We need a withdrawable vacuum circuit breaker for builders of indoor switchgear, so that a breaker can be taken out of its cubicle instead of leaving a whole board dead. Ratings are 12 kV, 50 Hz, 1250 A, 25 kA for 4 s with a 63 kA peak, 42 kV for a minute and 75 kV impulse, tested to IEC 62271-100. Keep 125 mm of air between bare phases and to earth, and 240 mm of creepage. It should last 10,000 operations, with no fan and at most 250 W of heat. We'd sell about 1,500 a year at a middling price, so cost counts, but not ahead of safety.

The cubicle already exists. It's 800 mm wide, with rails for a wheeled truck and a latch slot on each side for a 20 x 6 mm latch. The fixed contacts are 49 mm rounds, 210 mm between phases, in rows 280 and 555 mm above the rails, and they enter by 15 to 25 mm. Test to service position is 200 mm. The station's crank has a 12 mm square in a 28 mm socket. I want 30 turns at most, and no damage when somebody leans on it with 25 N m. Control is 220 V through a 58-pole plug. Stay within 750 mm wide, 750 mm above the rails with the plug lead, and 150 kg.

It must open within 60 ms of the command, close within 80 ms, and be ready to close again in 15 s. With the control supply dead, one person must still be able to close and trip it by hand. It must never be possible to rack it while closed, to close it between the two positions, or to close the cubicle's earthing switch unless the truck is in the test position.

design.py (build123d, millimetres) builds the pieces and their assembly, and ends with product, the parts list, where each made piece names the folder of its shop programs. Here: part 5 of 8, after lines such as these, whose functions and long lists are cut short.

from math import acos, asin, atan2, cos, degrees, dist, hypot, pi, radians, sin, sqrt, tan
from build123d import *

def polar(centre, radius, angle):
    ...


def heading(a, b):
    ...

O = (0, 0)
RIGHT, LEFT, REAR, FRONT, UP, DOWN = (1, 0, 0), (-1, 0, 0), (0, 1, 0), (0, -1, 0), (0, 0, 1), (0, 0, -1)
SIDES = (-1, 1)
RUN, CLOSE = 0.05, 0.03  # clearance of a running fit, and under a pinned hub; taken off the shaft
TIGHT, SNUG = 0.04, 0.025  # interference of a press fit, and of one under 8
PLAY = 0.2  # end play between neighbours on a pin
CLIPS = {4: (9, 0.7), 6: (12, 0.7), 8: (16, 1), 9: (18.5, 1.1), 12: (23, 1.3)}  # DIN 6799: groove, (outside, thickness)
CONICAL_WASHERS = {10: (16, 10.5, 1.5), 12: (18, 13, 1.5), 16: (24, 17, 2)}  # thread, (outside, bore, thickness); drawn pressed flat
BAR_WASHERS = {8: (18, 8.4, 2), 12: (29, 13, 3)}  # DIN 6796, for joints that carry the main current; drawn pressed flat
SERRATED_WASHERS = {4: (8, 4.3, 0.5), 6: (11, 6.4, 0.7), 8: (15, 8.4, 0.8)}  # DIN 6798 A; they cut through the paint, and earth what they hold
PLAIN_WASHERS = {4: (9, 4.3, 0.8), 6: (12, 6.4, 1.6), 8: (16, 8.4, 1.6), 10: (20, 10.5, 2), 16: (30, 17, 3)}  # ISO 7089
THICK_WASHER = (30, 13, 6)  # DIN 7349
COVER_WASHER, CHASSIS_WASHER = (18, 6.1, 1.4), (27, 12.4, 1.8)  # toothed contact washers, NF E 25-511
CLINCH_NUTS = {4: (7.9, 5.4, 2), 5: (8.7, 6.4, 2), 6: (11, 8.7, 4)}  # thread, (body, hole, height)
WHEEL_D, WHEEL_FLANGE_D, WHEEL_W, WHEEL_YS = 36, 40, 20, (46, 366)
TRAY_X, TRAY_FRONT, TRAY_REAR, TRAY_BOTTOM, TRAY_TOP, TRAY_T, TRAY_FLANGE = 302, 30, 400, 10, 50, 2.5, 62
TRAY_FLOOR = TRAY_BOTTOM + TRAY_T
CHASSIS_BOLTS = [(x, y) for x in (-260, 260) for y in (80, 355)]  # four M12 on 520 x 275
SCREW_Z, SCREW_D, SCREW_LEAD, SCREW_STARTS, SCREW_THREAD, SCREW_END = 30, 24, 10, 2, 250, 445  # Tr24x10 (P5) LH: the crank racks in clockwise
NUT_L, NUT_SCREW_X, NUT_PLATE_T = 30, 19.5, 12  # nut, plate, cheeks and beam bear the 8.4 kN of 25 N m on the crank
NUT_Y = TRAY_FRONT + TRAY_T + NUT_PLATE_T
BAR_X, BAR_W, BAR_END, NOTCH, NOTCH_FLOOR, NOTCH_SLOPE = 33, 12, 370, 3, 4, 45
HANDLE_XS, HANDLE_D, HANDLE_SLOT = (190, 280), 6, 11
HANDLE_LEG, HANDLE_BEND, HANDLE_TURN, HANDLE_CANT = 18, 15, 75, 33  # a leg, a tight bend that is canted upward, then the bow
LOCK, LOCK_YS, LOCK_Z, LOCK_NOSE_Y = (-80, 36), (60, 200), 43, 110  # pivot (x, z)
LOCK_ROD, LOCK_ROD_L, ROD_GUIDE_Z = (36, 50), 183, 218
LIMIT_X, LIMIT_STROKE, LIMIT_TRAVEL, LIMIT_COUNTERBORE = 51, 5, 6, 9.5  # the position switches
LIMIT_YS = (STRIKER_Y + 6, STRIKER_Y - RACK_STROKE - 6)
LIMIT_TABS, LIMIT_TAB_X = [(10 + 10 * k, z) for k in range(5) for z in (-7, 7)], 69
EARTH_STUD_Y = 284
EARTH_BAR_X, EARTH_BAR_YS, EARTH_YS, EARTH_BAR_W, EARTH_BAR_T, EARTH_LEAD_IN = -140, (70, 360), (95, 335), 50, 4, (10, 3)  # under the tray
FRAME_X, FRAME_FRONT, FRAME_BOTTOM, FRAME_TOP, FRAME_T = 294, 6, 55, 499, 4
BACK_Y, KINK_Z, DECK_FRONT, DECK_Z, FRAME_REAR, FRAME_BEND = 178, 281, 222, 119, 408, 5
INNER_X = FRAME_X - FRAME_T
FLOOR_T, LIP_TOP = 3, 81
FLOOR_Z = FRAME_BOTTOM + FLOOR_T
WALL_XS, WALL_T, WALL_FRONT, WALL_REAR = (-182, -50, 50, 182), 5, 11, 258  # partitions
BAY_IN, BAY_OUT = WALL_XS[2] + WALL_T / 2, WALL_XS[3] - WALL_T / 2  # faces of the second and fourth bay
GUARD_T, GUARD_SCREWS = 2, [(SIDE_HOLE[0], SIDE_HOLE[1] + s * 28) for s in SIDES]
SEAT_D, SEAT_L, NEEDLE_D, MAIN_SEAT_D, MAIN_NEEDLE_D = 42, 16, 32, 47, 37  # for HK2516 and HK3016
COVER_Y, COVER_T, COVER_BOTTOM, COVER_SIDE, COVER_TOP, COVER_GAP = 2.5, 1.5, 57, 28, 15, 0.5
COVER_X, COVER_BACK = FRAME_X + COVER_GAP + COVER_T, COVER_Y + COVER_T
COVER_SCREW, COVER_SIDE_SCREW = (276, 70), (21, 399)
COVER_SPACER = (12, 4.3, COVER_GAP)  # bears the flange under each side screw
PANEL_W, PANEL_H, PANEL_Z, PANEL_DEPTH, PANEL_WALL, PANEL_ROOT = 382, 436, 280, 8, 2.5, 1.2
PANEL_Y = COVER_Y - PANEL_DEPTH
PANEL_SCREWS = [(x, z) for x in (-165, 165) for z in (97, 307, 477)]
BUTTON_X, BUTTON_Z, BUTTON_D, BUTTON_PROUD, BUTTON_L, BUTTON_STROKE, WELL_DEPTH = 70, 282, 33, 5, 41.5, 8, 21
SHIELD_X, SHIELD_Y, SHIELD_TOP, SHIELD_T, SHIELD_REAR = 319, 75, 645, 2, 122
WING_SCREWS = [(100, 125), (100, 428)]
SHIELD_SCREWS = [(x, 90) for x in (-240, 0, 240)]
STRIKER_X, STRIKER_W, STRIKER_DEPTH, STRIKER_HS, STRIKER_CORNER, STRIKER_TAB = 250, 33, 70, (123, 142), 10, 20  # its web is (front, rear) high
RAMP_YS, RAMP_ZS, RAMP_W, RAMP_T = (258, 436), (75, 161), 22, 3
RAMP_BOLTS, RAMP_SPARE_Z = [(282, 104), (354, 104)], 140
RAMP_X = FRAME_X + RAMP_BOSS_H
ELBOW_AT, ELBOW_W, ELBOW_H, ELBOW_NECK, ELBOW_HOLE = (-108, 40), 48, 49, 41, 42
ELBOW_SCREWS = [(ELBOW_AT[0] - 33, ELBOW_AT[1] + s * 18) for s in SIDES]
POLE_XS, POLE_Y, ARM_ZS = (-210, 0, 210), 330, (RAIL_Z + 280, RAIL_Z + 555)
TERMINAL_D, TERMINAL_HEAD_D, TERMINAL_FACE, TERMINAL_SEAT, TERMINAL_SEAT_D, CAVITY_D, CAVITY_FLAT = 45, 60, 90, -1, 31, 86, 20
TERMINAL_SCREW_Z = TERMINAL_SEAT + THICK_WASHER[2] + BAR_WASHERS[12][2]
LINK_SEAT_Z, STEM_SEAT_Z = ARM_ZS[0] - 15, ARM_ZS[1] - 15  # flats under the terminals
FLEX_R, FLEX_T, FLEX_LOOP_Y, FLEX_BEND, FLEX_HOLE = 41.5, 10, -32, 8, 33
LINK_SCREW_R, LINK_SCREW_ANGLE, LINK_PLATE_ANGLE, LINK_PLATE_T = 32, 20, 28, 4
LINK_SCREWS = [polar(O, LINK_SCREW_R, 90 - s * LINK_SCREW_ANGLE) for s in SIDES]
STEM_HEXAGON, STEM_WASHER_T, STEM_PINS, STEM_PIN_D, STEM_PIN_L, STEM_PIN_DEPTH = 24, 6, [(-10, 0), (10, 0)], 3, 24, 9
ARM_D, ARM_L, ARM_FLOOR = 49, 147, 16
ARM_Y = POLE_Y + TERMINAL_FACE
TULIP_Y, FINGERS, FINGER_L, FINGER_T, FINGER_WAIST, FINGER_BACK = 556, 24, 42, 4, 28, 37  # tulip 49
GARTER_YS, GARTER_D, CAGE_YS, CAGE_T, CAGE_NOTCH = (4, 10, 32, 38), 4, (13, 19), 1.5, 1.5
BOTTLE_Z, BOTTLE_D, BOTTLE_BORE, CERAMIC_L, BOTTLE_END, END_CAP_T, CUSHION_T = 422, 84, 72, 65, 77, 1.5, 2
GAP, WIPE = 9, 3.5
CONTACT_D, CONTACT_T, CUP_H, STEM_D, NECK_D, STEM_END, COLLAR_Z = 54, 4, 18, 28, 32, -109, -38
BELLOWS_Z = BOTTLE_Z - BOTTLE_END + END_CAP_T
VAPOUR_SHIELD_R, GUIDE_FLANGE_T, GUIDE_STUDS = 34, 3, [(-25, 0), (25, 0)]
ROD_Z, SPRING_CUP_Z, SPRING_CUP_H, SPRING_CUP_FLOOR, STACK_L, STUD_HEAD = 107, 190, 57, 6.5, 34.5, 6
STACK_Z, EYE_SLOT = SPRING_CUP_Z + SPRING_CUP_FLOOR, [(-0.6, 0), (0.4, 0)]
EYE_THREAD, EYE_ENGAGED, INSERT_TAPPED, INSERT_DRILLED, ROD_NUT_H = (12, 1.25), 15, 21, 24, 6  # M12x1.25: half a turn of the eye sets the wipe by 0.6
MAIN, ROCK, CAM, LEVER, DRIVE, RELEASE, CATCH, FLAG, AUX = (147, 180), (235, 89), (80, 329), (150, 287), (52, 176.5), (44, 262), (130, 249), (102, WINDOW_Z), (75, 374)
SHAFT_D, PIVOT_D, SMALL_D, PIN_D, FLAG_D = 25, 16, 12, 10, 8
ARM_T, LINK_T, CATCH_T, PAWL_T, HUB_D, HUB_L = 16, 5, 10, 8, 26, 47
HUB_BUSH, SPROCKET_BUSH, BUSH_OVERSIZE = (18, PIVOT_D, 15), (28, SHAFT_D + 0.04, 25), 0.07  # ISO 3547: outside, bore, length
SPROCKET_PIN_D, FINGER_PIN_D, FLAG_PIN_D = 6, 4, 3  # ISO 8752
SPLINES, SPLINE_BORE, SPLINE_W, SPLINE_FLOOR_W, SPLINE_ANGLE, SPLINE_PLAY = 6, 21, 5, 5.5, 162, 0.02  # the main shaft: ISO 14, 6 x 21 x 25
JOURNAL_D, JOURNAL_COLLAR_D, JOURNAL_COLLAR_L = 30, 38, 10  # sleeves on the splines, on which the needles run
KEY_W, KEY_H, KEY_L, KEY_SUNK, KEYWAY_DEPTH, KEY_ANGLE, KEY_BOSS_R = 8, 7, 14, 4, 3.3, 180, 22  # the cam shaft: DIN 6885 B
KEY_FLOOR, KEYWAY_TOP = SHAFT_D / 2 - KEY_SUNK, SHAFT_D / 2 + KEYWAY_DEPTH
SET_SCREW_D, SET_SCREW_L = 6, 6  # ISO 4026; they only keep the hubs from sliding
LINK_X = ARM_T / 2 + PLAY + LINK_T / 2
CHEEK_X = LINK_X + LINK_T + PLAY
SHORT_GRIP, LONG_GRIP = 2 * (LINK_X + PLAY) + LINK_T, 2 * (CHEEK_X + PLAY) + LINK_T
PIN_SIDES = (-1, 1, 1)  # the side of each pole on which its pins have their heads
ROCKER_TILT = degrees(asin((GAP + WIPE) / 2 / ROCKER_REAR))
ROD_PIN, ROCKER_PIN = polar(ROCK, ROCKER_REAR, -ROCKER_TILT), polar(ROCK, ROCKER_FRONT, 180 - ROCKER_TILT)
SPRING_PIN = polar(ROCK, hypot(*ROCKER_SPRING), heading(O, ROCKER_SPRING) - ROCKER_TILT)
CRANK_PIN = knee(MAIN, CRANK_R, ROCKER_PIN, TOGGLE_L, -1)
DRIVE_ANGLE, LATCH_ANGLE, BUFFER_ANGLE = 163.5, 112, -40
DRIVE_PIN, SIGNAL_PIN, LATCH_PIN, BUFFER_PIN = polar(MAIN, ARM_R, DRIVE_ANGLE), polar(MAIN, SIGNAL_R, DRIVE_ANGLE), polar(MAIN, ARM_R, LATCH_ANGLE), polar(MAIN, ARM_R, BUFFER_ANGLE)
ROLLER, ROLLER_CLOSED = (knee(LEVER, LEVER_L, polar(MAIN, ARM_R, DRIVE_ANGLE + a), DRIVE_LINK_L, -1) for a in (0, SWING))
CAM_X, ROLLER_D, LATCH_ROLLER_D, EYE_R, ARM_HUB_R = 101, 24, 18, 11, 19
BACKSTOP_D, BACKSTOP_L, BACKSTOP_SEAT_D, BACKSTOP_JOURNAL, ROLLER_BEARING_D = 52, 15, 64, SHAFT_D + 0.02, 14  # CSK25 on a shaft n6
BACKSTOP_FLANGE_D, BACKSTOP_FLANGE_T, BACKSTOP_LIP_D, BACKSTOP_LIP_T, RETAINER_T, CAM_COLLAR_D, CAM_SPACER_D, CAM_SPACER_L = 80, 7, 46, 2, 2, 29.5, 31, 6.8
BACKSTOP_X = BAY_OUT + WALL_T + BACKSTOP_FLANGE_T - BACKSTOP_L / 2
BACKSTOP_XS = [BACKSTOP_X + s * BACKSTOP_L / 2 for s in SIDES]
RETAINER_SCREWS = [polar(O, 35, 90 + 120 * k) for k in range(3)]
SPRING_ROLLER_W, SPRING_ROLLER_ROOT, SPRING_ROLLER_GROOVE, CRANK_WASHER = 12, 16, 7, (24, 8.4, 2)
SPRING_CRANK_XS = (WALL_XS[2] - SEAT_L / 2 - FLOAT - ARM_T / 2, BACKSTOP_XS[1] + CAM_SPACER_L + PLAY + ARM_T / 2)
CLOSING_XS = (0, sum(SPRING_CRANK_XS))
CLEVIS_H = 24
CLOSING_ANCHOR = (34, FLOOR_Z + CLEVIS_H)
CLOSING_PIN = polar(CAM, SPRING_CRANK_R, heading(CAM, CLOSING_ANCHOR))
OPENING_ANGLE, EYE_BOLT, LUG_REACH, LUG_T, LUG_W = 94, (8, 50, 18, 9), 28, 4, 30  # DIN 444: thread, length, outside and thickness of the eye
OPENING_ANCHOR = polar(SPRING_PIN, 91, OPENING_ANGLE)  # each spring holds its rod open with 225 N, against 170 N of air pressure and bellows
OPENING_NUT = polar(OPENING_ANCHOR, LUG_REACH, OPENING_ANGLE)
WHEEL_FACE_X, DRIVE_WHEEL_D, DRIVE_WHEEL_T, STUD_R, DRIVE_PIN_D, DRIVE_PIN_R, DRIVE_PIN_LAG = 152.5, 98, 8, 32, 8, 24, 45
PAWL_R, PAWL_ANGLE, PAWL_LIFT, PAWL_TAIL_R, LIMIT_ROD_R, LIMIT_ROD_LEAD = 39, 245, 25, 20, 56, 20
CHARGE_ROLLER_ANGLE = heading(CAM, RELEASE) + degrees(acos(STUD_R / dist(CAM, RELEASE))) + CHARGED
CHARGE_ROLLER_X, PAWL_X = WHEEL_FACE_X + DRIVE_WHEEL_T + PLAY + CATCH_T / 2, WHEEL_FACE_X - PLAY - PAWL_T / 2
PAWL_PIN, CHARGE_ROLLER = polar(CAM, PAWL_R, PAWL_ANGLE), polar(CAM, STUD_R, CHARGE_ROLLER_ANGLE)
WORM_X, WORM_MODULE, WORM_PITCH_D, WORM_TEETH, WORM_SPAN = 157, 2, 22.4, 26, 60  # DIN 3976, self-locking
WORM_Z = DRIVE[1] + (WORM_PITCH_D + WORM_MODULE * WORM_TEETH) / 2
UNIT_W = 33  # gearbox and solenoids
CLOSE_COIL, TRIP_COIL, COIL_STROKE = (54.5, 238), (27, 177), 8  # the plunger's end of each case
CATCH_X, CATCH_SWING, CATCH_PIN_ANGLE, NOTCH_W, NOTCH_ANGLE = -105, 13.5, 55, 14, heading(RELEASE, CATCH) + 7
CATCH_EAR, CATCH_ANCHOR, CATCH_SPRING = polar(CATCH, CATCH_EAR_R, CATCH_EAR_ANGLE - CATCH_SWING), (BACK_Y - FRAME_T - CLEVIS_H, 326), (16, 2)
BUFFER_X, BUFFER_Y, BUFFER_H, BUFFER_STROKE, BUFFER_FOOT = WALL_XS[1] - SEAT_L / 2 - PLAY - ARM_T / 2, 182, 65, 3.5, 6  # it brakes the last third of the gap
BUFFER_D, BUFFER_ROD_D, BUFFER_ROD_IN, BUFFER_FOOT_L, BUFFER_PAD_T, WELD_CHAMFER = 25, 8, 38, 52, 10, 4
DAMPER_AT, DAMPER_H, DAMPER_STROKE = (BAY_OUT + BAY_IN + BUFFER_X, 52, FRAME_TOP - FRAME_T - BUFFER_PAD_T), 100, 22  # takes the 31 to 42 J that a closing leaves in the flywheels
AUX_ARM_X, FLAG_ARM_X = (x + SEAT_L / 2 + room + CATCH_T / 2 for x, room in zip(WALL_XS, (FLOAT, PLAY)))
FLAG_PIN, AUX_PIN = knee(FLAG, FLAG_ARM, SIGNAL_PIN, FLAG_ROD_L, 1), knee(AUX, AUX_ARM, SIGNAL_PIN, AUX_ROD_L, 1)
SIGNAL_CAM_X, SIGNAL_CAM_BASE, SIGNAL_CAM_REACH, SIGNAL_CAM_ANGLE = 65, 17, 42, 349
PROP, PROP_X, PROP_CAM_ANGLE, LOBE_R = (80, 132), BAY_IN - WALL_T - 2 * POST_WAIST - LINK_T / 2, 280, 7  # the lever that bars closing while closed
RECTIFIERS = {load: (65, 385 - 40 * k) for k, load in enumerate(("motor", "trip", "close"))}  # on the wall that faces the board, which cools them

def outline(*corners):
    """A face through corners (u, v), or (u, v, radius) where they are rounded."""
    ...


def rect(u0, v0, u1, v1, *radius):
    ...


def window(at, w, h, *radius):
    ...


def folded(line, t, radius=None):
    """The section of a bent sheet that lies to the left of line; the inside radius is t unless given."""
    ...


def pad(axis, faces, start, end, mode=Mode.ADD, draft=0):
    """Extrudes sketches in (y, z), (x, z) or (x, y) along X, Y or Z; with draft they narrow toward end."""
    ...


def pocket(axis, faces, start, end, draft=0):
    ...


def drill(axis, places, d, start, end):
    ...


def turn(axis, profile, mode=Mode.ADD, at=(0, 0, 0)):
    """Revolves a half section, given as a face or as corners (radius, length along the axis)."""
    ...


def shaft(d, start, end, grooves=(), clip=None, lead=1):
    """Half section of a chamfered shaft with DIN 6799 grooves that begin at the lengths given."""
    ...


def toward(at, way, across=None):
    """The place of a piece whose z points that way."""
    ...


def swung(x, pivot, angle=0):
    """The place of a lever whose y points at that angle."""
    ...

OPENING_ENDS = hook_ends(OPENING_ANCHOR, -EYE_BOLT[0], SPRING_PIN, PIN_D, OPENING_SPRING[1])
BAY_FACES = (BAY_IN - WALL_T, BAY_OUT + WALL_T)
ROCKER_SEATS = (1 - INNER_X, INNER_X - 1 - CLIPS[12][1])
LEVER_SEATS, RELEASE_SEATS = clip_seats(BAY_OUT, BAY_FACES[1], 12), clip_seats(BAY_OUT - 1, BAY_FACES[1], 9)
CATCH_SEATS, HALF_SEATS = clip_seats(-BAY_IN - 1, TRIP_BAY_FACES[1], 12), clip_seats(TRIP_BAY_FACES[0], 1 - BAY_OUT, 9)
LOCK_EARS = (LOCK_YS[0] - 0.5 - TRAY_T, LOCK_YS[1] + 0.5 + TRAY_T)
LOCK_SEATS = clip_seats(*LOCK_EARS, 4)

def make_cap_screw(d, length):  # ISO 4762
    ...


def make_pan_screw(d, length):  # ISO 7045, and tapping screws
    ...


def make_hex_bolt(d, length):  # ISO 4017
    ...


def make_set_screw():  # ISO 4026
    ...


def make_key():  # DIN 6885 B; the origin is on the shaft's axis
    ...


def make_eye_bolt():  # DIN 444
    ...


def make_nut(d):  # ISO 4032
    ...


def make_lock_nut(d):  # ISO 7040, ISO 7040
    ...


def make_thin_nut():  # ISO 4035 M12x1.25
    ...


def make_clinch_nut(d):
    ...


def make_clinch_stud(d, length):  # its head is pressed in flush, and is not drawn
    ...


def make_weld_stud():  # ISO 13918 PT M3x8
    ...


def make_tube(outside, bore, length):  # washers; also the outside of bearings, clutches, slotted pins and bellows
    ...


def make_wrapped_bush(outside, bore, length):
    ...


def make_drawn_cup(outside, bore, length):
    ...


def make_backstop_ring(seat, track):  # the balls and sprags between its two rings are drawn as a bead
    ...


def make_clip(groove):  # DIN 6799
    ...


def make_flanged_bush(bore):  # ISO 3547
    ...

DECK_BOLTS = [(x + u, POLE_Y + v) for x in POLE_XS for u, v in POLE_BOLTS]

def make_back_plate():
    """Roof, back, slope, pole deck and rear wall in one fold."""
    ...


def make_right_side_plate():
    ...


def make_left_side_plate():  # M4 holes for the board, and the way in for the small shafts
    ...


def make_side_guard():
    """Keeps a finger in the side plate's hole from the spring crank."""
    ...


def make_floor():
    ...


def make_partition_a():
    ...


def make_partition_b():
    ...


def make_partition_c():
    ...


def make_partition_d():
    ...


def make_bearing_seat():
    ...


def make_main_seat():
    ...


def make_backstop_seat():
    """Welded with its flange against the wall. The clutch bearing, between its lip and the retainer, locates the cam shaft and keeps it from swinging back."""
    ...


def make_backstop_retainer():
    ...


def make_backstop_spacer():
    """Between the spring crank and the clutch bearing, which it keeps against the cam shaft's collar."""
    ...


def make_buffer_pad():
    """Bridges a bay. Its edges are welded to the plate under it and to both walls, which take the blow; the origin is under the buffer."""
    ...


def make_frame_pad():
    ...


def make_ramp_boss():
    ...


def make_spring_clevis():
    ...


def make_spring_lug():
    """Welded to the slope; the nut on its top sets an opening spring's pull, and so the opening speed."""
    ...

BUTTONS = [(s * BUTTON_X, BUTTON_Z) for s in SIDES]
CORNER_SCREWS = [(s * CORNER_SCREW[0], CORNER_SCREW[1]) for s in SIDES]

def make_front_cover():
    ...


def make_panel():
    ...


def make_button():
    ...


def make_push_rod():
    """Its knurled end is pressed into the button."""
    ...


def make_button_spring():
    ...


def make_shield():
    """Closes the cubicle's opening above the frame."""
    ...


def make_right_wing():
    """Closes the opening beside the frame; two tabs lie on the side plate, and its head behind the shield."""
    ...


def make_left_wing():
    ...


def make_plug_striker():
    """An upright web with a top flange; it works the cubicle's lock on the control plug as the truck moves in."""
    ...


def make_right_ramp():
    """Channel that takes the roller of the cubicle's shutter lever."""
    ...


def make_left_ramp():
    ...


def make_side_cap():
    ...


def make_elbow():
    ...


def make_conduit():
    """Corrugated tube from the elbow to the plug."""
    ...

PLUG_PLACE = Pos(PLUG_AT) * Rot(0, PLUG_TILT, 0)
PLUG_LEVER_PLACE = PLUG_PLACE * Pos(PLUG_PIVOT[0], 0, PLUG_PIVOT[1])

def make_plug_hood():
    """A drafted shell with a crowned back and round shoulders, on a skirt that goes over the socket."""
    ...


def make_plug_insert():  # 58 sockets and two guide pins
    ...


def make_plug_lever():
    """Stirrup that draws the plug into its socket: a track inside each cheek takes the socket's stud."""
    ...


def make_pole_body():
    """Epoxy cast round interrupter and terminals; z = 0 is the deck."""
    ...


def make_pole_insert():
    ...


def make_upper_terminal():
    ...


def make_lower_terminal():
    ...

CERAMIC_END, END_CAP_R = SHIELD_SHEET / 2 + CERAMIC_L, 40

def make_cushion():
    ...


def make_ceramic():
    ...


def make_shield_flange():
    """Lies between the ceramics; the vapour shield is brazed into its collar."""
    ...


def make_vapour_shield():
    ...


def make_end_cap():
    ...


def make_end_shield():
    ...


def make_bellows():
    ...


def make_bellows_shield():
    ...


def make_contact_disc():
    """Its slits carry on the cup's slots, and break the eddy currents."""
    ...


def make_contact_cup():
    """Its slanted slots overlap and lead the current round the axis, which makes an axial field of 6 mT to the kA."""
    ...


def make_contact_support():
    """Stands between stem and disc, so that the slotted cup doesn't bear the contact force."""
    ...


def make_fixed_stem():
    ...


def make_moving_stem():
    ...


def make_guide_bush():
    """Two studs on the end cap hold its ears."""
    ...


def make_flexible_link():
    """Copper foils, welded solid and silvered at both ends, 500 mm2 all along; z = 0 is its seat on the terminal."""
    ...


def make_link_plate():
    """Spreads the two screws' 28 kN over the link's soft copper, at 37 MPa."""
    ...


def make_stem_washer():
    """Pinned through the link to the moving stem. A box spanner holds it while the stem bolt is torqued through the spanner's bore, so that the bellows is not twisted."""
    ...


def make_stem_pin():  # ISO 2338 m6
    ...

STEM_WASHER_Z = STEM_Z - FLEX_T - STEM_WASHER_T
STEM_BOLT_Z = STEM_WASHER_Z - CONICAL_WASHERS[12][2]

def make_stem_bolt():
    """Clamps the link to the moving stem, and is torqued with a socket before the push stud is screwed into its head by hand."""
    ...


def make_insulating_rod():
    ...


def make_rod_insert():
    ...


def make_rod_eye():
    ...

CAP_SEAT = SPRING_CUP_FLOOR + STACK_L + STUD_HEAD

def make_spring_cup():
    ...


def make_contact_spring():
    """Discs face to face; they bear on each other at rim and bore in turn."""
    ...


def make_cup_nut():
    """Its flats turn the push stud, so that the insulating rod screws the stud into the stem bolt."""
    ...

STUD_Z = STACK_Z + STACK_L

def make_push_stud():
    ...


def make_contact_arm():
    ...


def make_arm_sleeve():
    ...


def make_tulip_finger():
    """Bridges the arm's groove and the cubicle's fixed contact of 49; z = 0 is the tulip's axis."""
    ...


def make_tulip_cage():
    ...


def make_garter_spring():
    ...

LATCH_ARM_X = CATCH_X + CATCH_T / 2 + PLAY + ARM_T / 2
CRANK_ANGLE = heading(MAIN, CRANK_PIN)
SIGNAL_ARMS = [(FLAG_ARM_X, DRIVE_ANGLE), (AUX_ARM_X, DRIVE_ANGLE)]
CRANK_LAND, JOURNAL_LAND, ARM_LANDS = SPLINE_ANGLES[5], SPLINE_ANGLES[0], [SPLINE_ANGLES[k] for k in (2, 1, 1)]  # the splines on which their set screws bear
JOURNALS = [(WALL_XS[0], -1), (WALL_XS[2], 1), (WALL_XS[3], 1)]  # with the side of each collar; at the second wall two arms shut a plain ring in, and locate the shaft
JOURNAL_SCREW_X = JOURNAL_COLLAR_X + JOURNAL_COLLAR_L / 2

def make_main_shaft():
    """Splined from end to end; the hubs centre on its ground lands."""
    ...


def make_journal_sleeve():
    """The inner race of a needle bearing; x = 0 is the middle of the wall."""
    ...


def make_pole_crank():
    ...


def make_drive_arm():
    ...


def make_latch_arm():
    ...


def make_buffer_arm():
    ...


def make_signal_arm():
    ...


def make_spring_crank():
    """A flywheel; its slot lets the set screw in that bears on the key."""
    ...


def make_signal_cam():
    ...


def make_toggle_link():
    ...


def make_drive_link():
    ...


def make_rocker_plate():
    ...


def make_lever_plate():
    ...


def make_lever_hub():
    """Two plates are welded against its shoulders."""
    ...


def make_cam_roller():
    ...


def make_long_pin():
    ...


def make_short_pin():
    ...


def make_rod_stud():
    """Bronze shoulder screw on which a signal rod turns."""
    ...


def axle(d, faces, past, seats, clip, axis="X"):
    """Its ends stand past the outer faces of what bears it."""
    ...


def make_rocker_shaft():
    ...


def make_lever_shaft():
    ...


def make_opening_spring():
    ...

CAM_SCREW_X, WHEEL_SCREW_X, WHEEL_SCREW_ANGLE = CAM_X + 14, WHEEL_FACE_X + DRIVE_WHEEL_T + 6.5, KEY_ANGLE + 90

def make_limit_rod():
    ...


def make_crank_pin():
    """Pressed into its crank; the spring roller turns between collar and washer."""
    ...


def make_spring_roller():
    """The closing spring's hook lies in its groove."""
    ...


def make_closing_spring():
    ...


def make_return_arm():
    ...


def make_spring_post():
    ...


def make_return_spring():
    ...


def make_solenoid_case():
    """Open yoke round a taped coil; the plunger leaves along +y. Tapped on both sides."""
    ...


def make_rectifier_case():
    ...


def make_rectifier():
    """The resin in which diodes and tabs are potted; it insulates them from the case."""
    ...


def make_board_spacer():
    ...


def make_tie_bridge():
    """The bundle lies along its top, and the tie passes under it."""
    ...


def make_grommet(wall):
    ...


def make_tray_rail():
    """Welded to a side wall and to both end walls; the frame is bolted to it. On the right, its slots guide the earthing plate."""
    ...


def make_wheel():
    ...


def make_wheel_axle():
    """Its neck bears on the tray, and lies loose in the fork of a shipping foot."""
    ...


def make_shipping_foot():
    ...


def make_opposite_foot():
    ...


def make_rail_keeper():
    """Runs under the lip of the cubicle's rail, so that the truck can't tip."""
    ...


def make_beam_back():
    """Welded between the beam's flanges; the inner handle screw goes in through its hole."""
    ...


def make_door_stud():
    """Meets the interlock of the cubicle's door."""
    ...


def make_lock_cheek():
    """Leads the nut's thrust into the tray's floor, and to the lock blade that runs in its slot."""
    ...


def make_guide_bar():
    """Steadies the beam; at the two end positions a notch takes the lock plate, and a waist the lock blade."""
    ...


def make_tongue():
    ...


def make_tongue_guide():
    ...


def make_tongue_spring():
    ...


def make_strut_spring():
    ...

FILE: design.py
def handle_path():
    """The rod's centre line: leg, bend, bow, bend, leg."""
    half = (HANDLE_XS[1] - HANDLE_XS[0]) / 2
    with BuildLine(Plane(Pos(-half, 0, 0) * Rot(0, -HANDLE_CANT, 0))) as side:
        leg = Line(O, (0, -HANDLE_LEG))
        JernArc(leg @ 1, leg % 1, HANDLE_BEND, HANDLE_TURN)
    leg, bend = side.edges().sort_by(Axis.Y, reverse=True)
    other_leg, other_bend = leg.mirror(Plane.YZ), bend.mirror(Plane.YZ)
    return [leg, bend, Edge.make_tangent_arc(bend @ 1, bend % 1, other_bend @ 1), other_bend, other_leg]


def make_handle():
    """A bow of round rod; its legs pass through the beam's slots and are screwed to the tongue."""
    half, path = (HANDLE_XS[1] - HANDLE_XS[0]) / 2, Wire(handle_path())
    with BuildPart() as part:
        with BuildSketch(Plane.XZ):
            with Locations((-half, 0)):
                Circle(HANDLE_D / 2)
        sweep(path=path)
        drill("Y", [(-half, 0), (half, 0)], 4, -8, 0)  # M4
        drill("Y", [(-half, 0), (half, 0)], 3.3, -11, 0)
    return part.part


def make_lock_plate():
    """Lifted between the end positions: its long arm then raises the rod that bars closing."""
    t, z, (front, rear), arm_y = TRAY_T, LOCK_Z - LOCK[1], LOCK_YS, NUT_Y + NUT_L + 2
    nose, rod, tip = -BAR_X - LOCK[0], LOCK_ROD[0] - LOCK[0], SCREW_Z + BAR_W / 2 - NOTCH - LOCK[1]
    with BuildPart() as part:
        pad("Z", rect(-10, front + 6, 30, rear - 6), z, z + t)
        pad("X", folded([(rear, -7), (rear, z + t), (front, z + t), (front, -7)], t), -10, 10)
        pad("Z", outline((14, arm_y), (rod - 7, arm_y, 3), (rod - 7, LOCK_ROD[1] - 4, 2), (rod + 5, LOCK_ROD[1] - 4, 2), (rod + 5, arm_y + 16, 5), (14, arm_y + 16)), z, z + t)
        pad("Y", folded([(nose + t / 2, tip), (nose + t / 2, z + t), (0, z + t)], t), LOCK_NOSE_Y - 7, LOCK_NOSE_Y + 7)
        pocket("X", [outline((LOCK_NOSE_Y + s * 1.5, tip), (LOCK_NOSE_Y + s * 7, tip + 5.5), (LOCK_NOSE_Y + s * 7, tip)) for s in SIDES], nose - t, nose + t)
        drill("Y", [O], 6.2, front, rear)
    return part.part


def make_lock_bracket():
    front, rear = LOCK_EARS
    low = TRAY_FLOOR - LOCK[1]
    with BuildPart() as part:
        pad("X", folded([(front, 8), (front, low), (rear, low), (rear, 8)], TRAY_T), -10, 10)
        drill("Y", [O], 6.2, front, rear)
    return part.part


def make_lock_shaft():
    return axle(6, LOCK_EARS, 3.5, LOCK_SEATS, 4, axis="Y")


def make_interlock_rod():
    with BuildPart() as part:
        turn("Z", [(0, 0), (3, 0, 2), (3, LOCK_ROD_L, 0.5), (0, LOCK_ROD_L)])
    return part.part


def make_rod_guide():
    reach = BAY_FACES[0] - LOCK_ROD[0]
    with BuildPart() as part:
        turn("Z", [(0, 0.5 - WALL_T), (4 + TIGHT / 2, 0.5 - WALL_T), (4 + TIGHT / 2, 0), (6, 0), (6, reach + 6, 1), (0, reach + 6)])
        drill("Y", [(0, reach)], 6.2, -6, 6)
    return part.part


def make_position_switch():
    """The plunger leaves along -y; the case is alike above and below its middle."""
    half = SCREW_Z - TRAY_FLOOR
    with BuildPart() as part:
        pad("Z", rect(-7, 0, 60, 60, 3), -half, half)
        pad("X", [window(at, 0.8, 6.3) for at in LIMIT_TABS], 60, LIMIT_TAB_X)  # tabs
        drill("Y", [O], 6.1, 0, 24)
        drill("Z", [(35, 12), (35, 48)], 4.5, -half, half)
        for s in SIDES:
            drill("Z", [(35, 12), (35, 48)], 8, s * half, s * (half - LIMIT_COUNTERBORE))
    return part.part


def make_position_plunger():
    with BuildPart() as part:
        turn("Y", shaft(6, -3 - LIMIT_STROKE, 23 - LIMIT_TRAVEL, lead=0.5))
    return part.part


# ---------------------------------------------------------------- places of repeated parts

def spring_place(x, ends):
    return toward((x, *ends[0]), (0, *polar(O, 1, heading(*ends))), (0, *polar(O, 1, heading(*ends) + 90)))


def pin_place(x, at, side, grip):
    return toward((x + side * grip / 2, *at), (side, 0, 0))


def pin_clip_place(x, at, side, grip):
    return pin_place(x, at, -side, grip)


def shaft_clips(seats, at):
    return [toward((x, *at), RIGHT) for x in seats]


def on_poles(z, *places):
    return [Pos(x, POLE_Y, z) * place for x in POLE_XS for place in places or [Pos()]]


def both_ends(z):
    """The places of a piece that each interrupter has below and above its middle."""
    return on_poles(BOTTLE_Z, Rot(180, 0, 0) * Pos(0, 0, z), Pos(0, 0, z))


ARMS = [Pos(x, 0, z) for x in POLE_XS for z in ARM_ZS]
GUIDE_EARS, LINK_EYES = ([toward((*at, 0), DOWN) for at in places] for places in (GUIDE_STUDS, LINK_SCREWS))
CORNERS = [(s, y) for s in SIDES for y in WHEEL_YS]
FEET = [Pos(s * TRAY_X, y, 0) * Rot(0, 0, 90 - 90 * s) for s, y in CORNERS]
BEAM_ENDS = [Pos(0, 0, SCREW_Z) * Rot(0, a, 0) for a in (180, 0)]
COILS = [swung(BAY_IN + UNIT_W / 2, CLOSE_COIL, 180), swung(-BUTTON_X, TRIP_COIL, 90) * Rot(0, 90, 0)]
LIMITS = [Pos(LIMIT_X, y, SCREW_Z) * Rot(a, 0, 0) for y, a in zip(LIMIT_YS, (0, 180))]
LONG_PINS = [(x, at, s, LONG_GRIP) for at in (ROCKER_PIN, SPRING_PIN, ROD_PIN) for x, s in zip(POLE_XS, PIN_SIDES)]
LONG_PINS += [*[(x, CLOSING_ANCHOR, -1, LONG_GRIP) for x in CLOSING_XS], (CATCH_X, CATCH_ANCHOR, -1, LONG_GRIP), (CAM_X, ROLLER, 1, LONG_GRIP)]
SHORT_PINS = [(x, CRANK_PIN, s, SHORT_GRIP) for x, s in zip(POLE_XS, PIN_SIDES)] + [(CAM_X, DRIVE_PIN, 1, SHORT_GRIP), (CATCH_X + (ARM_T + PLAY) / 2, LATCH_PIN, 1, SHORT_GRIP)]
WHEEL_STUDS = [toward((WHEEL_FACE_X, *PAWL_PIN), LEFT, (0, *polar(O, -1, PAWL_ANGLE))), toward((WHEEL_FACE_X + DRIVE_WHEEL_T, *CHARGE_ROLLER), RIGHT, (0, *polar(O, -1, CHARGE_ROLLER_ANGLE)))]
ROD_STUDS = [toward((x + CATCH_T / 2, *at), RIGHT, DOWN) for x, top in ((FLAG_ARM_X, FLAG_PIN), (AUX_ARM_X, AUX_PIN)) for at in (SIGNAL_PIN, top)]
LAND_SCREWS = [*[(x, CRANK_LAND) for x in POLE_XS], *zip((CAM_X, LATCH_ARM_X, BUFFER_X), ARM_LANDS), *[(x + s * JOURNAL_SCREW_X, JOURNAL_LAND) for x, s in JOURNALS]]
SET_SCREWS = [(x, MAIN, a, (SHAFT_D - SPLINE_PLAY) / 2) for x, a in LAND_SCREWS]  # with the radius at which each bears
SET_SCREWS += [*[(x, CAM, KEY_ANGLE, KEY_FLOOR + KEY_H) for x in (*SPRING_CRANK_XS, CAM_SCREW_X)], (WHEEL_SCREW_X, CAM, WHEEL_SCREW_ANGLE, SHAFT_D / 2)]
SIGNAL_CAMS = [(SIGNAL_CAM_X, CAM, SIGNAL_CAM_ANGLE), (PROP_X, MAIN, PROP_CAM_ANGLE)]
SIGNAL_PINS = [(x, MAIN, a) for x, a in SIGNAL_ARMS] + SIGNAL_CAMS
HUBS = [(x, ROCK) for x in POLE_XS] + [(CAM_X, LEVER)]
PAWL_PLACE = swung(PAWL_X, PAWL_PIN, PAWL_ANGLE)
EARTH_LUG_X = -BAY_FACES[1] - 0.8  # outside of the earth wire's ring
RECTIFIER_PLACES = [toward((-BAY_FACES[1], *at), LEFT) for at in RECTIFIERS.values()]
DAMPER_PLACE = toward(DAMPER_AT, DOWN)
EARTHING_NUTS = [Pos(EARTH_BAR_X, y, TRAY_FLOOR) for y in EARTH_YS] + [toward((TRAY_X - TRAY_T, EARTH_STUD_Y, SCREW_Z), LEFT)]
CRANK_PINS = [toward((x + s * ARM_T / 2, *CLOSING_PIN), (s, 0, 0)) for x, s in zip(SPRING_CRANK_XS, SIDES)]
WORM_PLACE = toward((WORM_X, DRIVE[0], WORM_Z), REAR)
WORM_WHEEL_PHASE, COUNTER_ANGLE = -90 / WORM_TEETH, 127.1


if __name__ == "__main__":
    main_seat, frame_pad, spring_clevis, side_cap = make_main_seat(), make_frame_pad(), make_spring_clevis(), make_side_cap()
    button, button_spring, board_spacer, rectifier_case, rectifier = make_button(), make_button_spring(), make_board_spacer(), make_rectifier_case(), make_rectifier()
    pole_body, pole_insert, upper_terminal, lower_terminal, cushion = make_pole_body(), make_pole_insert(), make_upper_terminal(), make_lower_terminal(), make_cushion()
    ceramic, shield_flange, vapour_shield, end_cap, end_shield = make_ceramic(), make_shield_flange(), make_vapour_shield(), make_end_cap(), make_end_shield()
    bellows, bellows_shield, contact_disc, contact_cup, getter = make_bellows(), make_bellows_shield(), make_contact_disc(), make_contact_cup(), make_tube(50, 43, 1)
    fixed_stem, moving_stem, guide_bush, flexible_link = make_fixed_stem(), make_moving_stem(), make_guide_bush(), make_flexible_link()
    insulating_rod, rod_eye, spring_cup, cup_nut, push_stud, disc_stack = make_insulating_rod(), make_rod_eye(), make_spring_cup(), make_cup_nut(), make_push_stud(), make_contact_spring()
    contact_arm, arm_sleeve, tulip_finger, tulip_cage, garter_spring = make_contact_arm(), make_arm_sleeve(), make_tulip_finger(), make_tulip_cage(), make_garter_spring()
    pole_crank, journal_sleeve, signal_arm, spring_crank, crank_pin = make_pole_crank(), make_journal_sleeve(), make_signal_arm(), make_spring_crank(), make_crank_pin()
    toggle_link, drive_link, rocker_plate, lever_plate, lever_hub = make_toggle_link(), make_drive_link(), make_rocker_plate(), make_lever_plate(), make_lever_hub()
    long_pin, short_pin, push_rod, rod_stud, opening_spring, closing_spring = make_long_pin(), make_short_pin(), make_push_rod(), make_rod_stud(), make_opening_spring(), make_closing_spring()
    solenoid_case, signal_cam, position_switch, position_plunger = make_solenoid_case(), make_signal_cam(), make_position_switch(), make_position_plunger()
    spring_lug, eye_bolt, stem_bolt, contact_support = make_spring_lug(), make_eye_bolt(), make_stem_bolt(), make_contact_support()
    wheel, wheel_axle, foot, opposite_foot, door_stud, guide_bar = make_wheel(), make_wheel_axle(), make_shipping_foot(), make_opposite_foot(), make_door_stud(), make_guide_bar()
    tongue, tongue_guide, tongue_spring, strut_spring, handle = make_tongue(), make_tongue_guide(), make_tongue_spring(), make_strut_spring(), make_handle()
    main_bearing, shaft_key, set_screw = make_drawn_cup(MAIN_NEEDLE_D, JOURNAL_D, SEAT_L), make_key(), make_set_screw()
    flanged_bush, signal_pin, finger_pin = make_flanged_bush(SMALL_D), make_tube(FINGER_PIN_D, 2.4, 32), make_tube(FINGER_PIN_D, 2.4, 20)
    hub_bush, flag_bush, flag_pin, tie_bridge, grommet = make_wrapped_bush(*HUB_BUSH), make_flanged_bush(FLAG_D), make_tube(FLAG_PIN_D, 1.8, 14), make_tie_bridge(), make_grommet(WALL_T)
    limit_rod, return_arm, spring_post, return_spring = make_limit_rod(), make_return_arm(), make_spring_post(), make_return_spring()
    spring_roller, crank_washer, lock_nut8, lock_nut10 = make_spring_roller(), make_tube(*CRANK_WASHER), make_lock_nut(8), make_lock_nut(10)
    rod_insert, rod_nut, lock_cheek, wide_bush = make_rod_insert(), make_thin_nut(), make_lock_cheek(), make_flanged_bush(PIVOT_D)
    tray_rail, rail_keeper, ramp_boss, weld_stud, clinch4, clinch5, clinch6 = make_tray_rail(), make_rail_keeper(), make_ramp_boss(), make_weld_stud(), *map(make_clinch_nut, CLINCH_NUTS)
    buffer_pad, beam_back, link_plate, stem_washer, stem_pin, earthing_stud = make_buffer_pad(), make_beam_back(), make_link_plate(), make_stem_washer(), make_stem_pin(), make_clinch_stud(8, 16)
    conical10, conical12, conical16, bar_washer8, bar_washer12, thick_washer = (make_tube(*size) for size in (*CONICAL_WASHERS.values(), *BAR_WASHERS.values(), THICK_WASHER))
    serrated4, serrated6, serrated8 = (make_tube(*size) for size in SERRATED_WASHERS.values())
    clip4, clip6, clip8, clip9, clip12 = map(make_clip, CLIPS)
    m3x35, m4x8, m4x10, m4x12, m4x30, m5x8, m5x10, m5x12, m5x16, m5x20, m6x10, m6x20, m6x25, m6x55, m8x30, m10x16, m12x45, m16x40 = (
        make_cap_screw(*size) for size in ((3, 35), (4, 8), (4, 10), (4, 12), (4, 30), (5, 8), (5, 10), (5, 12), (5, 16), (5, 20), (6, 10), (6, 20), (6, 25), (6, 55), (8, 30), (10, 16), (12, 45), (16, 40)))
    pan3, short_pan4, pan4, long_pan4, handle_screw, pan5, pan6 = (make_pan_screw(*size) for size in ((2.5, 6.5), (4, 6), (4, 8), (4, 10), (4, 12), (5, 8), (6, 12)))
    bolt8, long_bolt8, bolt12, nut3, nut8 = make_hex_bolt(8, 12), make_hex_bolt(8, 16), make_hex_bolt(12, 20), make_nut(3), make_nut(8)
    washer4, washer6, washer8, washer10, washer16 = (make_tube(*size) for size in PLAIN_WASHERS.values())
    cover_washer, cover_spacer, chassis_washer, plate_pin, stop_pin = make_tube(*COVER_WASHER), make_tube(*COVER_SPACER), make_tube(*CHASSIS_WASHER), make_tube(6, 3.6, 10), make_tube(6, 3.6, 20)

    assembly = Compound(children=[
        Pos() * make_floor(),  # Floor-1
        Pos() * make_back_plate(),  # Back plate-1
        Pos(-FRAME_X, 0, 0) * make_left_side_plate(),  # Left side plate-1
        Pos(INNER_X, 0, 0) * make_right_side_plate(),  # Right side plate-1
        Pos(WALL_XS[0], 0, 0) * make_partition_a(),  # Partition A-1
        Pos(WALL_XS[1], 0, 0) * make_partition_b(),  # Partition B-1
        Pos(WALL_XS[2], 0, 0) * make_partition_c(),  # Partition C-1
        Pos(WALL_XS[3], 0, 0) * make_partition_d(),  # Partition D-1
        *[swung(x, MAIN) * main_seat for x in WALL_XS],  # Main seat
        *[toward((x - SEAT_L / 2, *MAIN), RIGHT) * main_bearing for x in WALL_XS],  # Main bearing
        swung(WALL_XS[2], CAM) * make_bearing_seat(),  # Bearing seat-1
        toward((WALL_XS[2] - SEAT_L / 2, *CAM), RIGHT) * make_drawn_cup(NEEDLE_D, SHAFT_D, SEAT_L),  # Needle bearing-1
        swung(BACKSTOP_X, CAM) * make_backstop_seat(),  # Backstop seat-1
        swung(BACKSTOP_X, CAM) * make_backstop_ring(BACKSTOP_D, 36 + RUN),  # Backstop-1
        swung(BACKSTOP_X, CAM) * make_backstop_ring(SHAFT_D, 36),  # Backstop race-1
        swung(BACKSTOP_XS[1], CAM) * make_backstop_retainer(),  # Backstop retainer-1
        *[swung(BACKSTOP_XS[1], CAM) * toward((RETAINER_T, *at), RIGHT) * pan4 for at in RETAINER_SCREWS],  # Retainer screw
        toward((BACKSTOP_XS[1], *CAM), RIGHT) * make_backstop_spacer(),  # Backstop spacer-1
        Pos(BUFFER_X, BUFFER_Y, FLOOR_Z) * buffer_pad,  # Buffer pad-1
        DAMPER_PLACE * Pos(0, 0, -BUFFER_PAD_T) * buffer_pad,  # Buffer pad-2
        *[Pos(*at, TRAY_TOP) * frame_pad for at in CHASSIS_BOLTS],  # Frame pad
        *[toward((s * FRAME_X, *at), (s, 0, 0)) * ramp_boss for s in SIDES for at in RAMP_BOLTS],  # Ramp boss
        *[swung(x, OPENING_NUT, OPENING_ANGLE - 90) * spring_lug for x in POLE_XS],  # Spring lug
        *[Pos(x, CLOSING_ANCHOR[0], FLOOR_Z) * spring_clevis for x in CLOSING_XS],  # Spring clevis
        swung(CATCH_X, CATCH_ANCHOR, 90) * Pos(0, 0, -CLEVIS_H) * spring_clevis,  # Spring clevis-3
        Pos(INNER_X, 0, 0) * make_side_guard(),  # Side guard-1
        *[toward((INNER_X - GUARD_T, *at), LEFT) * short_pan4 for at in GUARD_SCREWS],  # Guard screw

        Pos() * make_front_cover(),  # Front cover-1
        *[toward((s * COVER_SCREW[0], COVER_Y, COVER_SCREW[1]), FRONT) * cover_washer for s in SIDES],  # Cover washer
        *[toward((s * COVER_SCREW[0], COVER_Y - COVER_WASHER[2], COVER_SCREW[1]), FRONT) * pan6 for s in SIDES],  # Cover screw
        *[toward((s * COVER_SCREW[0], COVER_BACK + FLOOR_T, COVER_SCREW[1]), REAR) * clinch6 for s in SIDES],  # Cover nut
        *[toward((s * FRAME_X, *COVER_SIDE_SCREW), (s, 0, 0)) * cover_spacer for s in SIDES],  # Cover spacer
        *[toward((s * COVER_X, *COVER_SIDE_SCREW), (s, 0, 0)) * short_pan4 for s in SIDES],  # Cover side screw
        Pos(0, PANEL_Y, 0) * make_panel(),  # Panel-1
        *[toward((x, COVER_BACK, z), REAR) * pan3 for x, z in PANEL_SCREWS],  # Panel screw
        Pos(-BUTTON_X, PANEL_Y - BUTTON_PROUD, BUTTON_Z) * button,  # Trip button-1
        Pos(BUTTON_X, PANEL_Y - BUTTON_PROUD, BUTTON_Z) * button,  # Close button-1
        *[Pos(x, PANEL_Y - BUTTON_PROUD, z) * push_rod for x, z in BUTTONS],  # Push rod
        *[toward((x, PANEL_Y + WELL_DEPTH, z), FRONT) * button_spring for x, z in BUTTONS],  # Button spring
        *[toward((x, PANEL_Y + WELL_DEPTH + PANEL_WALL, z), REAR, DOWN) * clip6 for x, z in BUTTONS],  # Button clip
        Pos() * make_shield(),  # Shield-1
        Pos(STRIKER_X, SHIELD_Y - SHIELD_T, SHIELD_TOP - 1) * make_plug_striker(),  # Plug striker-1
        *[toward((*at, FRAME_TOP - FRAME_T), DOWN) * clinch6 for at in SHIELD_SCREWS],  # Shield nut
        *[Pos(*at, FRAME_TOP + SHIELD_T) * serrated6 for at in SHIELD_SCREWS],  # Shield washer
        *[Pos(*at, FRAME_TOP + SHIELD_T + SERRATED_WASHERS[6][2]) * pan6 for at in SHIELD_SCREWS],  # Shield screw
        Pos() * make_left_wing(),  # Left wing-1
        Pos() * make_right_wing(),  # Right wing-1
        *[toward((s * (FRAME_X + SHIELD_T), *at), (s, 0, 0)) * serrated4 for s in SIDES for at in WING_SCREWS],  # Tab washer
        *[toward((s * (FRAME_X + SHIELD_T + SERRATED_WASHERS[4][2]), *at), (s, 0, 0)) * pan4 for s in SIDES for at in WING_SCREWS],  # Tab screw

        *[toward((x, SHIELD_Y + SHIELD_T, z), REAR) * clinch5 for x, z in CORNER_SCREWS],  # Corner nut
        *[toward((x, SHIELD_Y - SHIELD_T, z), FRONT) * pan5 for x, z in CORNER_SCREWS],  # Corner screw
        Pos(-RAMP_X, 0, 0) * make_left_ramp(),  # Left ramp-1
        Pos(RAMP_X, 0, 0) * make_right_ramp(),  # Right ramp-1
        *[toward((s * (RAMP_X + RAMP_T), *at), (s, 0, 0)) * serrated8 for s in SIDES for at in RAMP_BOLTS],  # Ramp washer
        *[toward((s * (RAMP_X + RAMP_T + SERRATED_WASHERS[8][2]), *at), (s, 0, 0)) * bolt8 for s in SIDES for at in RAMP_BOLTS],  # Ramp bolt
        *[toward((s * FRAME_X, *MAIN), (s, 0, 0)) * side_cap for s in SIDES],  # Side cap
        Pos(*ELBOW_AT, FRAME_TOP) * make_elbow(),  # Elbow-1
        *[toward((*at, FRAME_TOP - FRAME_T), DOWN) * m4x12 for at in ELBOW_SCREWS],  # Elbow screw
        Pos() * make_conduit(),  # Conduit-1
        PLUG_PLACE * make_plug_hood(),  # Plug hood-1
        PLUG_PLACE * make_plug_insert(),  # Plug insert-1
        PLUG_LEVER_PLACE * make_plug_lever(),  # Plug lever-1

        *[place * pole_body for place in on_poles(DECK_Z)],  # Pole body
        *[Pos(*at, DECK_Z) * pole_insert for at in DECK_BOLTS],  # Pole insert
        *[toward((*at, DECK_Z - FRAME_T), DOWN) * conical10 for at in DECK_BOLTS],  # Pole washer
        *[toward((*at, DECK_Z - FRAME_T - CONICAL_WASHERS[10][2]), DOWN) * m10x16 for at in DECK_BOLTS],  # Pole bolt
        *[place * upper_terminal for place in on_poles(ARM_ZS[1])],  # Upper terminal
        *[place * thick_washer for place in on_poles(ARM_ZS[1] + TERMINAL_SEAT)],  # Pressure washer
        *[place * bar_washer12 for place in on_poles(ARM_ZS[1] + TERMINAL_SEAT + THICK_WASHER[2])],  # Terminal washer
        *[place * m12x45 for place in on_poles(ARM_ZS[1] + TERMINAL_SCREW_Z)],  # Terminal screw
        *[place * lower_terminal for place in on_poles(ARM_ZS[0])],  # Lower terminal
        *[place * cushion for place in on_poles(BOTTLE_Z)],  # Cushion
        *[place * ceramic for place in both_ends(CERAMIC_END - CERAMIC_L)],  # Ceramic
        *[place * shield_flange for place in on_poles(BOTTLE_Z - CERAMIC_END + CERAMIC_L)],  # Shield flange
        *[place * vapour_shield for place in on_poles(BOTTLE_Z)],  # Vapour shield
        *[place * end_cap for place in both_ends(BOTTLE_END)],  # End cap
        *[place * end_shield for place in both_ends(BOTTLE_END - END_CAP_T)],  # End shield
        *[place * getter for place in on_poles(BOTTLE_Z + BOTTLE_END - END_CAP_T - 1)],  # Getter
        *[place * bellows for place in on_poles(BELLOWS_Z)],  # Bellows
        *[place * bellows_shield for place in on_poles(BOTTLE_Z + COLLAR_Z + 3)],  # Bellows shield
        *[place * contact_disc for place in both_ends(GAP / 2)],  # Contact disc
        *[place * contact_cup for place in both_ends(GAP / 2 + CONTACT_T)],  # Contact cup
        *[place * contact_support for place in both_ends(GAP / 2 + CONTACT_T)],  # Contact support
        *[place * fixed_stem for place in on_poles(BOTTLE_Z)],  # Fixed stem
        *[place * moving_stem for place in on_poles(BOTTLE_Z)],  # Moving stem
        *[place * guide_bush for place in on_poles(BOTTLE_Z - BOTTLE_END)],  # Guide bush
        *[place * weld_stud for place in on_poles(BOTTLE_Z - BOTTLE_END, *GUIDE_EARS)],  # Guide stud
        *[place * nut3 for place in on_poles(BOTTLE_Z - BOTTLE_END - GUIDE_FLANGE_T, *GUIDE_EARS)],  # Guide nut
        *[place * flexible_link for place in on_poles(LINK_SEAT_Z)],  # Flexible link
        *[place * link_plate for place in on_poles(LINK_SEAT_Z - FLEX_T)],  # Link plate
        *[place * bar_washer8 for place in on_poles(LINK_SEAT_Z - FLEX_T - LINK_PLATE_T, *LINK_EYES)],  # Link washer
        *[place * m8x30 for place in on_poles(LINK_SEAT_Z - FLEX_T - LINK_PLATE_T - BAR_WASHERS[8][2], *LINK_EYES)],  # Link screw
        *[place * stem_washer for place in on_poles(STEM_WASHER_Z)],  # Stem washer
        *[place * stem_pin for place in on_poles(STEM_WASHER_Z, *map(Pos, STEM_PINS))],  # Stem pin
        *[place * conical12 for place in on_poles(STEM_BOLT_Z)],  # Stem lock washer
        *[place * stem_bolt for place in on_poles(STEM_BOLT_Z)],  # Stem bolt
        *[place * push_stud for place in on_poles(STUD_Z)],  # Push stud
        *[place * disc_stack for place in on_poles(STACK_Z)],  # Contact spring
        *[place * spring_cup for place in on_poles(SPRING_CUP_Z)],  # Spring cup
        *[place * cup_nut for place in on_poles(SPRING_CUP_Z + CAP_SEAT)],  # Cup nut
        *[place * insulating_rod for place in on_poles(ROD_Z)],  # Insulating rod
        *[place * rod_insert for place in on_poles(ROD_Z)],  # Rod insert
        *[place * rod_nut for place in on_poles(ROD_Z - ROD_NUT_H)],  # Rod nut
        *[place * rod_eye for place in on_poles(ROD_PIN[1])],  # Rod eye
        *[place * Pos(0, ARM_Y, 0) * contact_arm for place in ARMS],  # Contact arm
        *[place * toward((0, ARM_Y + ARM_FLOOR, 0), REAR) * washer16 for place in ARMS],  # Arm washer
        *[place * toward((0, ARM_Y + ARM_FLOOR + 3, 0), REAR) * conical16 for place in ARMS],  # Arm lock washer
        *[place * toward((0, ARM_Y + ARM_FLOOR + 3 + CONICAL_WASHERS[16][2], 0), REAR) * m16x40 for place in ARMS],  # Arm bolt
        *[place * Pos(0, ARM_Y, 0) * arm_sleeve for place in ARMS],  # Arm sleeve
        *[place * Pos(0, TULIP_Y, 0) * Rot(0, 360 * k / FINGERS, 0) * tulip_finger for place in ARMS for k in range(FINGERS)],  # Tulip finger
        *[place * Pos(0, TULIP_Y + y, 0) * tulip_cage for place in ARMS for y in CAGE_YS],  # Tulip cage
        *[place * Pos(0, TULIP_Y + y, 0) * garter_spring for place in ARMS for y in GARTER_YS],  # Garter spring

        swung(0, MAIN) * make_main_shaft(),  # Main shaft-1
        *[swung(x, MAIN, CRANK_ANGLE) * pole_crank for x in POLE_XS],  # Pole crank
        swung(CAM_X, MAIN, DRIVE_ANGLE) * make_drive_arm(),  # Drive arm-1
        swung(LATCH_ARM_X, MAIN, LATCH_ANGLE) * make_latch_arm(),  # Latch arm-1
        swung(BUFFER_X, MAIN, BUFFER_ANGLE) * make_buffer_arm(),  # Buffer arm-1
        *[swung(x, MAIN, JOURNAL_LAND) * Rot(0, 90 - 90 * s, 0) * journal_sleeve for x, s in JOURNALS],  # Journal sleeve
        toward((WALL_XS[1] - SEAT_L / 2, *MAIN), RIGHT) * make_tube(JOURNAL_D, SHAFT_D, SEAT_L),  # Inner ring-1
        *[swung(x, MAIN, a) * signal_arm for x, a in SIGNAL_ARMS],  # Signal arm
        *[swung(x, at, a - 90) * Pos(0, 0, r + SET_SCREW_L) * set_screw for x, at, a, r in SET_SCREWS],  # Set screw
        *[swung(*seat) * Pos(0, 0, -16) * signal_pin for seat in SIGNAL_PINS],  # Signal pin
        *[swung(x + s * LINK_X, CRANK_PIN, heading(CRANK_PIN, ROCKER_PIN)) * toggle_link for x in POLE_XS for s in SIDES],  # Toggle link
        *[swung(x + s * CHEEK_X, ROCK, -ROCKER_TILT) * rocker_plate for x in POLE_XS for s in SIDES],  # Rocker plate
        *[swung(*seat) * lever_hub for seat in HUBS],  # Lever hub
        *[toward((x + s * (HUB_L / 2 - 1), *at), (-s, 0, 0)) * hub_bush for x, at in HUBS for s in SIDES],  # Hub bush
        *[swung(CAM_X + s * CHEEK_X, LEVER, heading(LEVER, ROLLER)) * lever_plate for s in SIDES],  # Lever plate
        *[swung(CAM_X + s * LINK_X, ROLLER, heading(ROLLER, DRIVE_PIN)) * drive_link for s in SIDES],  # Drive link
        swung(CAM_X, ROLLER) * make_cam_roller(),  # Cam roller-1
        swung(0, ROCK) * make_rocker_shaft(),  # Rocker shaft-1
        swung(0, LEVER) * make_lever_shaft(),  # Lever shaft-1
        *[place * clip12 for place in shaft_clips(ROCKER_SEATS, ROCK) + shaft_clips(LEVER_SEATS, LEVER) + shaft_clips(CATCH_SEATS, CATCH)],  # Pivot clip
        *[pin_place(*pin) * long_pin for pin in LONG_PINS],  # Long pin
        *[pin_clip_place(*pin) * clip8 for pin in LONG_PINS],  # Long pin clip
        *[pin_place(*pin) * short_pin for pin in SHORT_PINS],  # Short pin
        *[pin_clip_place(*pin) * clip8 for pin in SHORT_PINS],  # Short pin clip
        *[spring_place(x, OPENING_ENDS) * opening_spring for x in POLE_XS],  # Opening spring
        *[swung(x, OPENING_ANCHOR, OPENING_ANGLE - 90) * eye_bolt for x in POLE_XS],  # Eye bolt
        *[swung(x, OPENING_NUT, OPENING_ANGLE - 90) * side * nut8 for side in (toward((0, 0, -LUG_T), DOWN), Pos()) for x in POLE_XS],  # Eye bolt nut
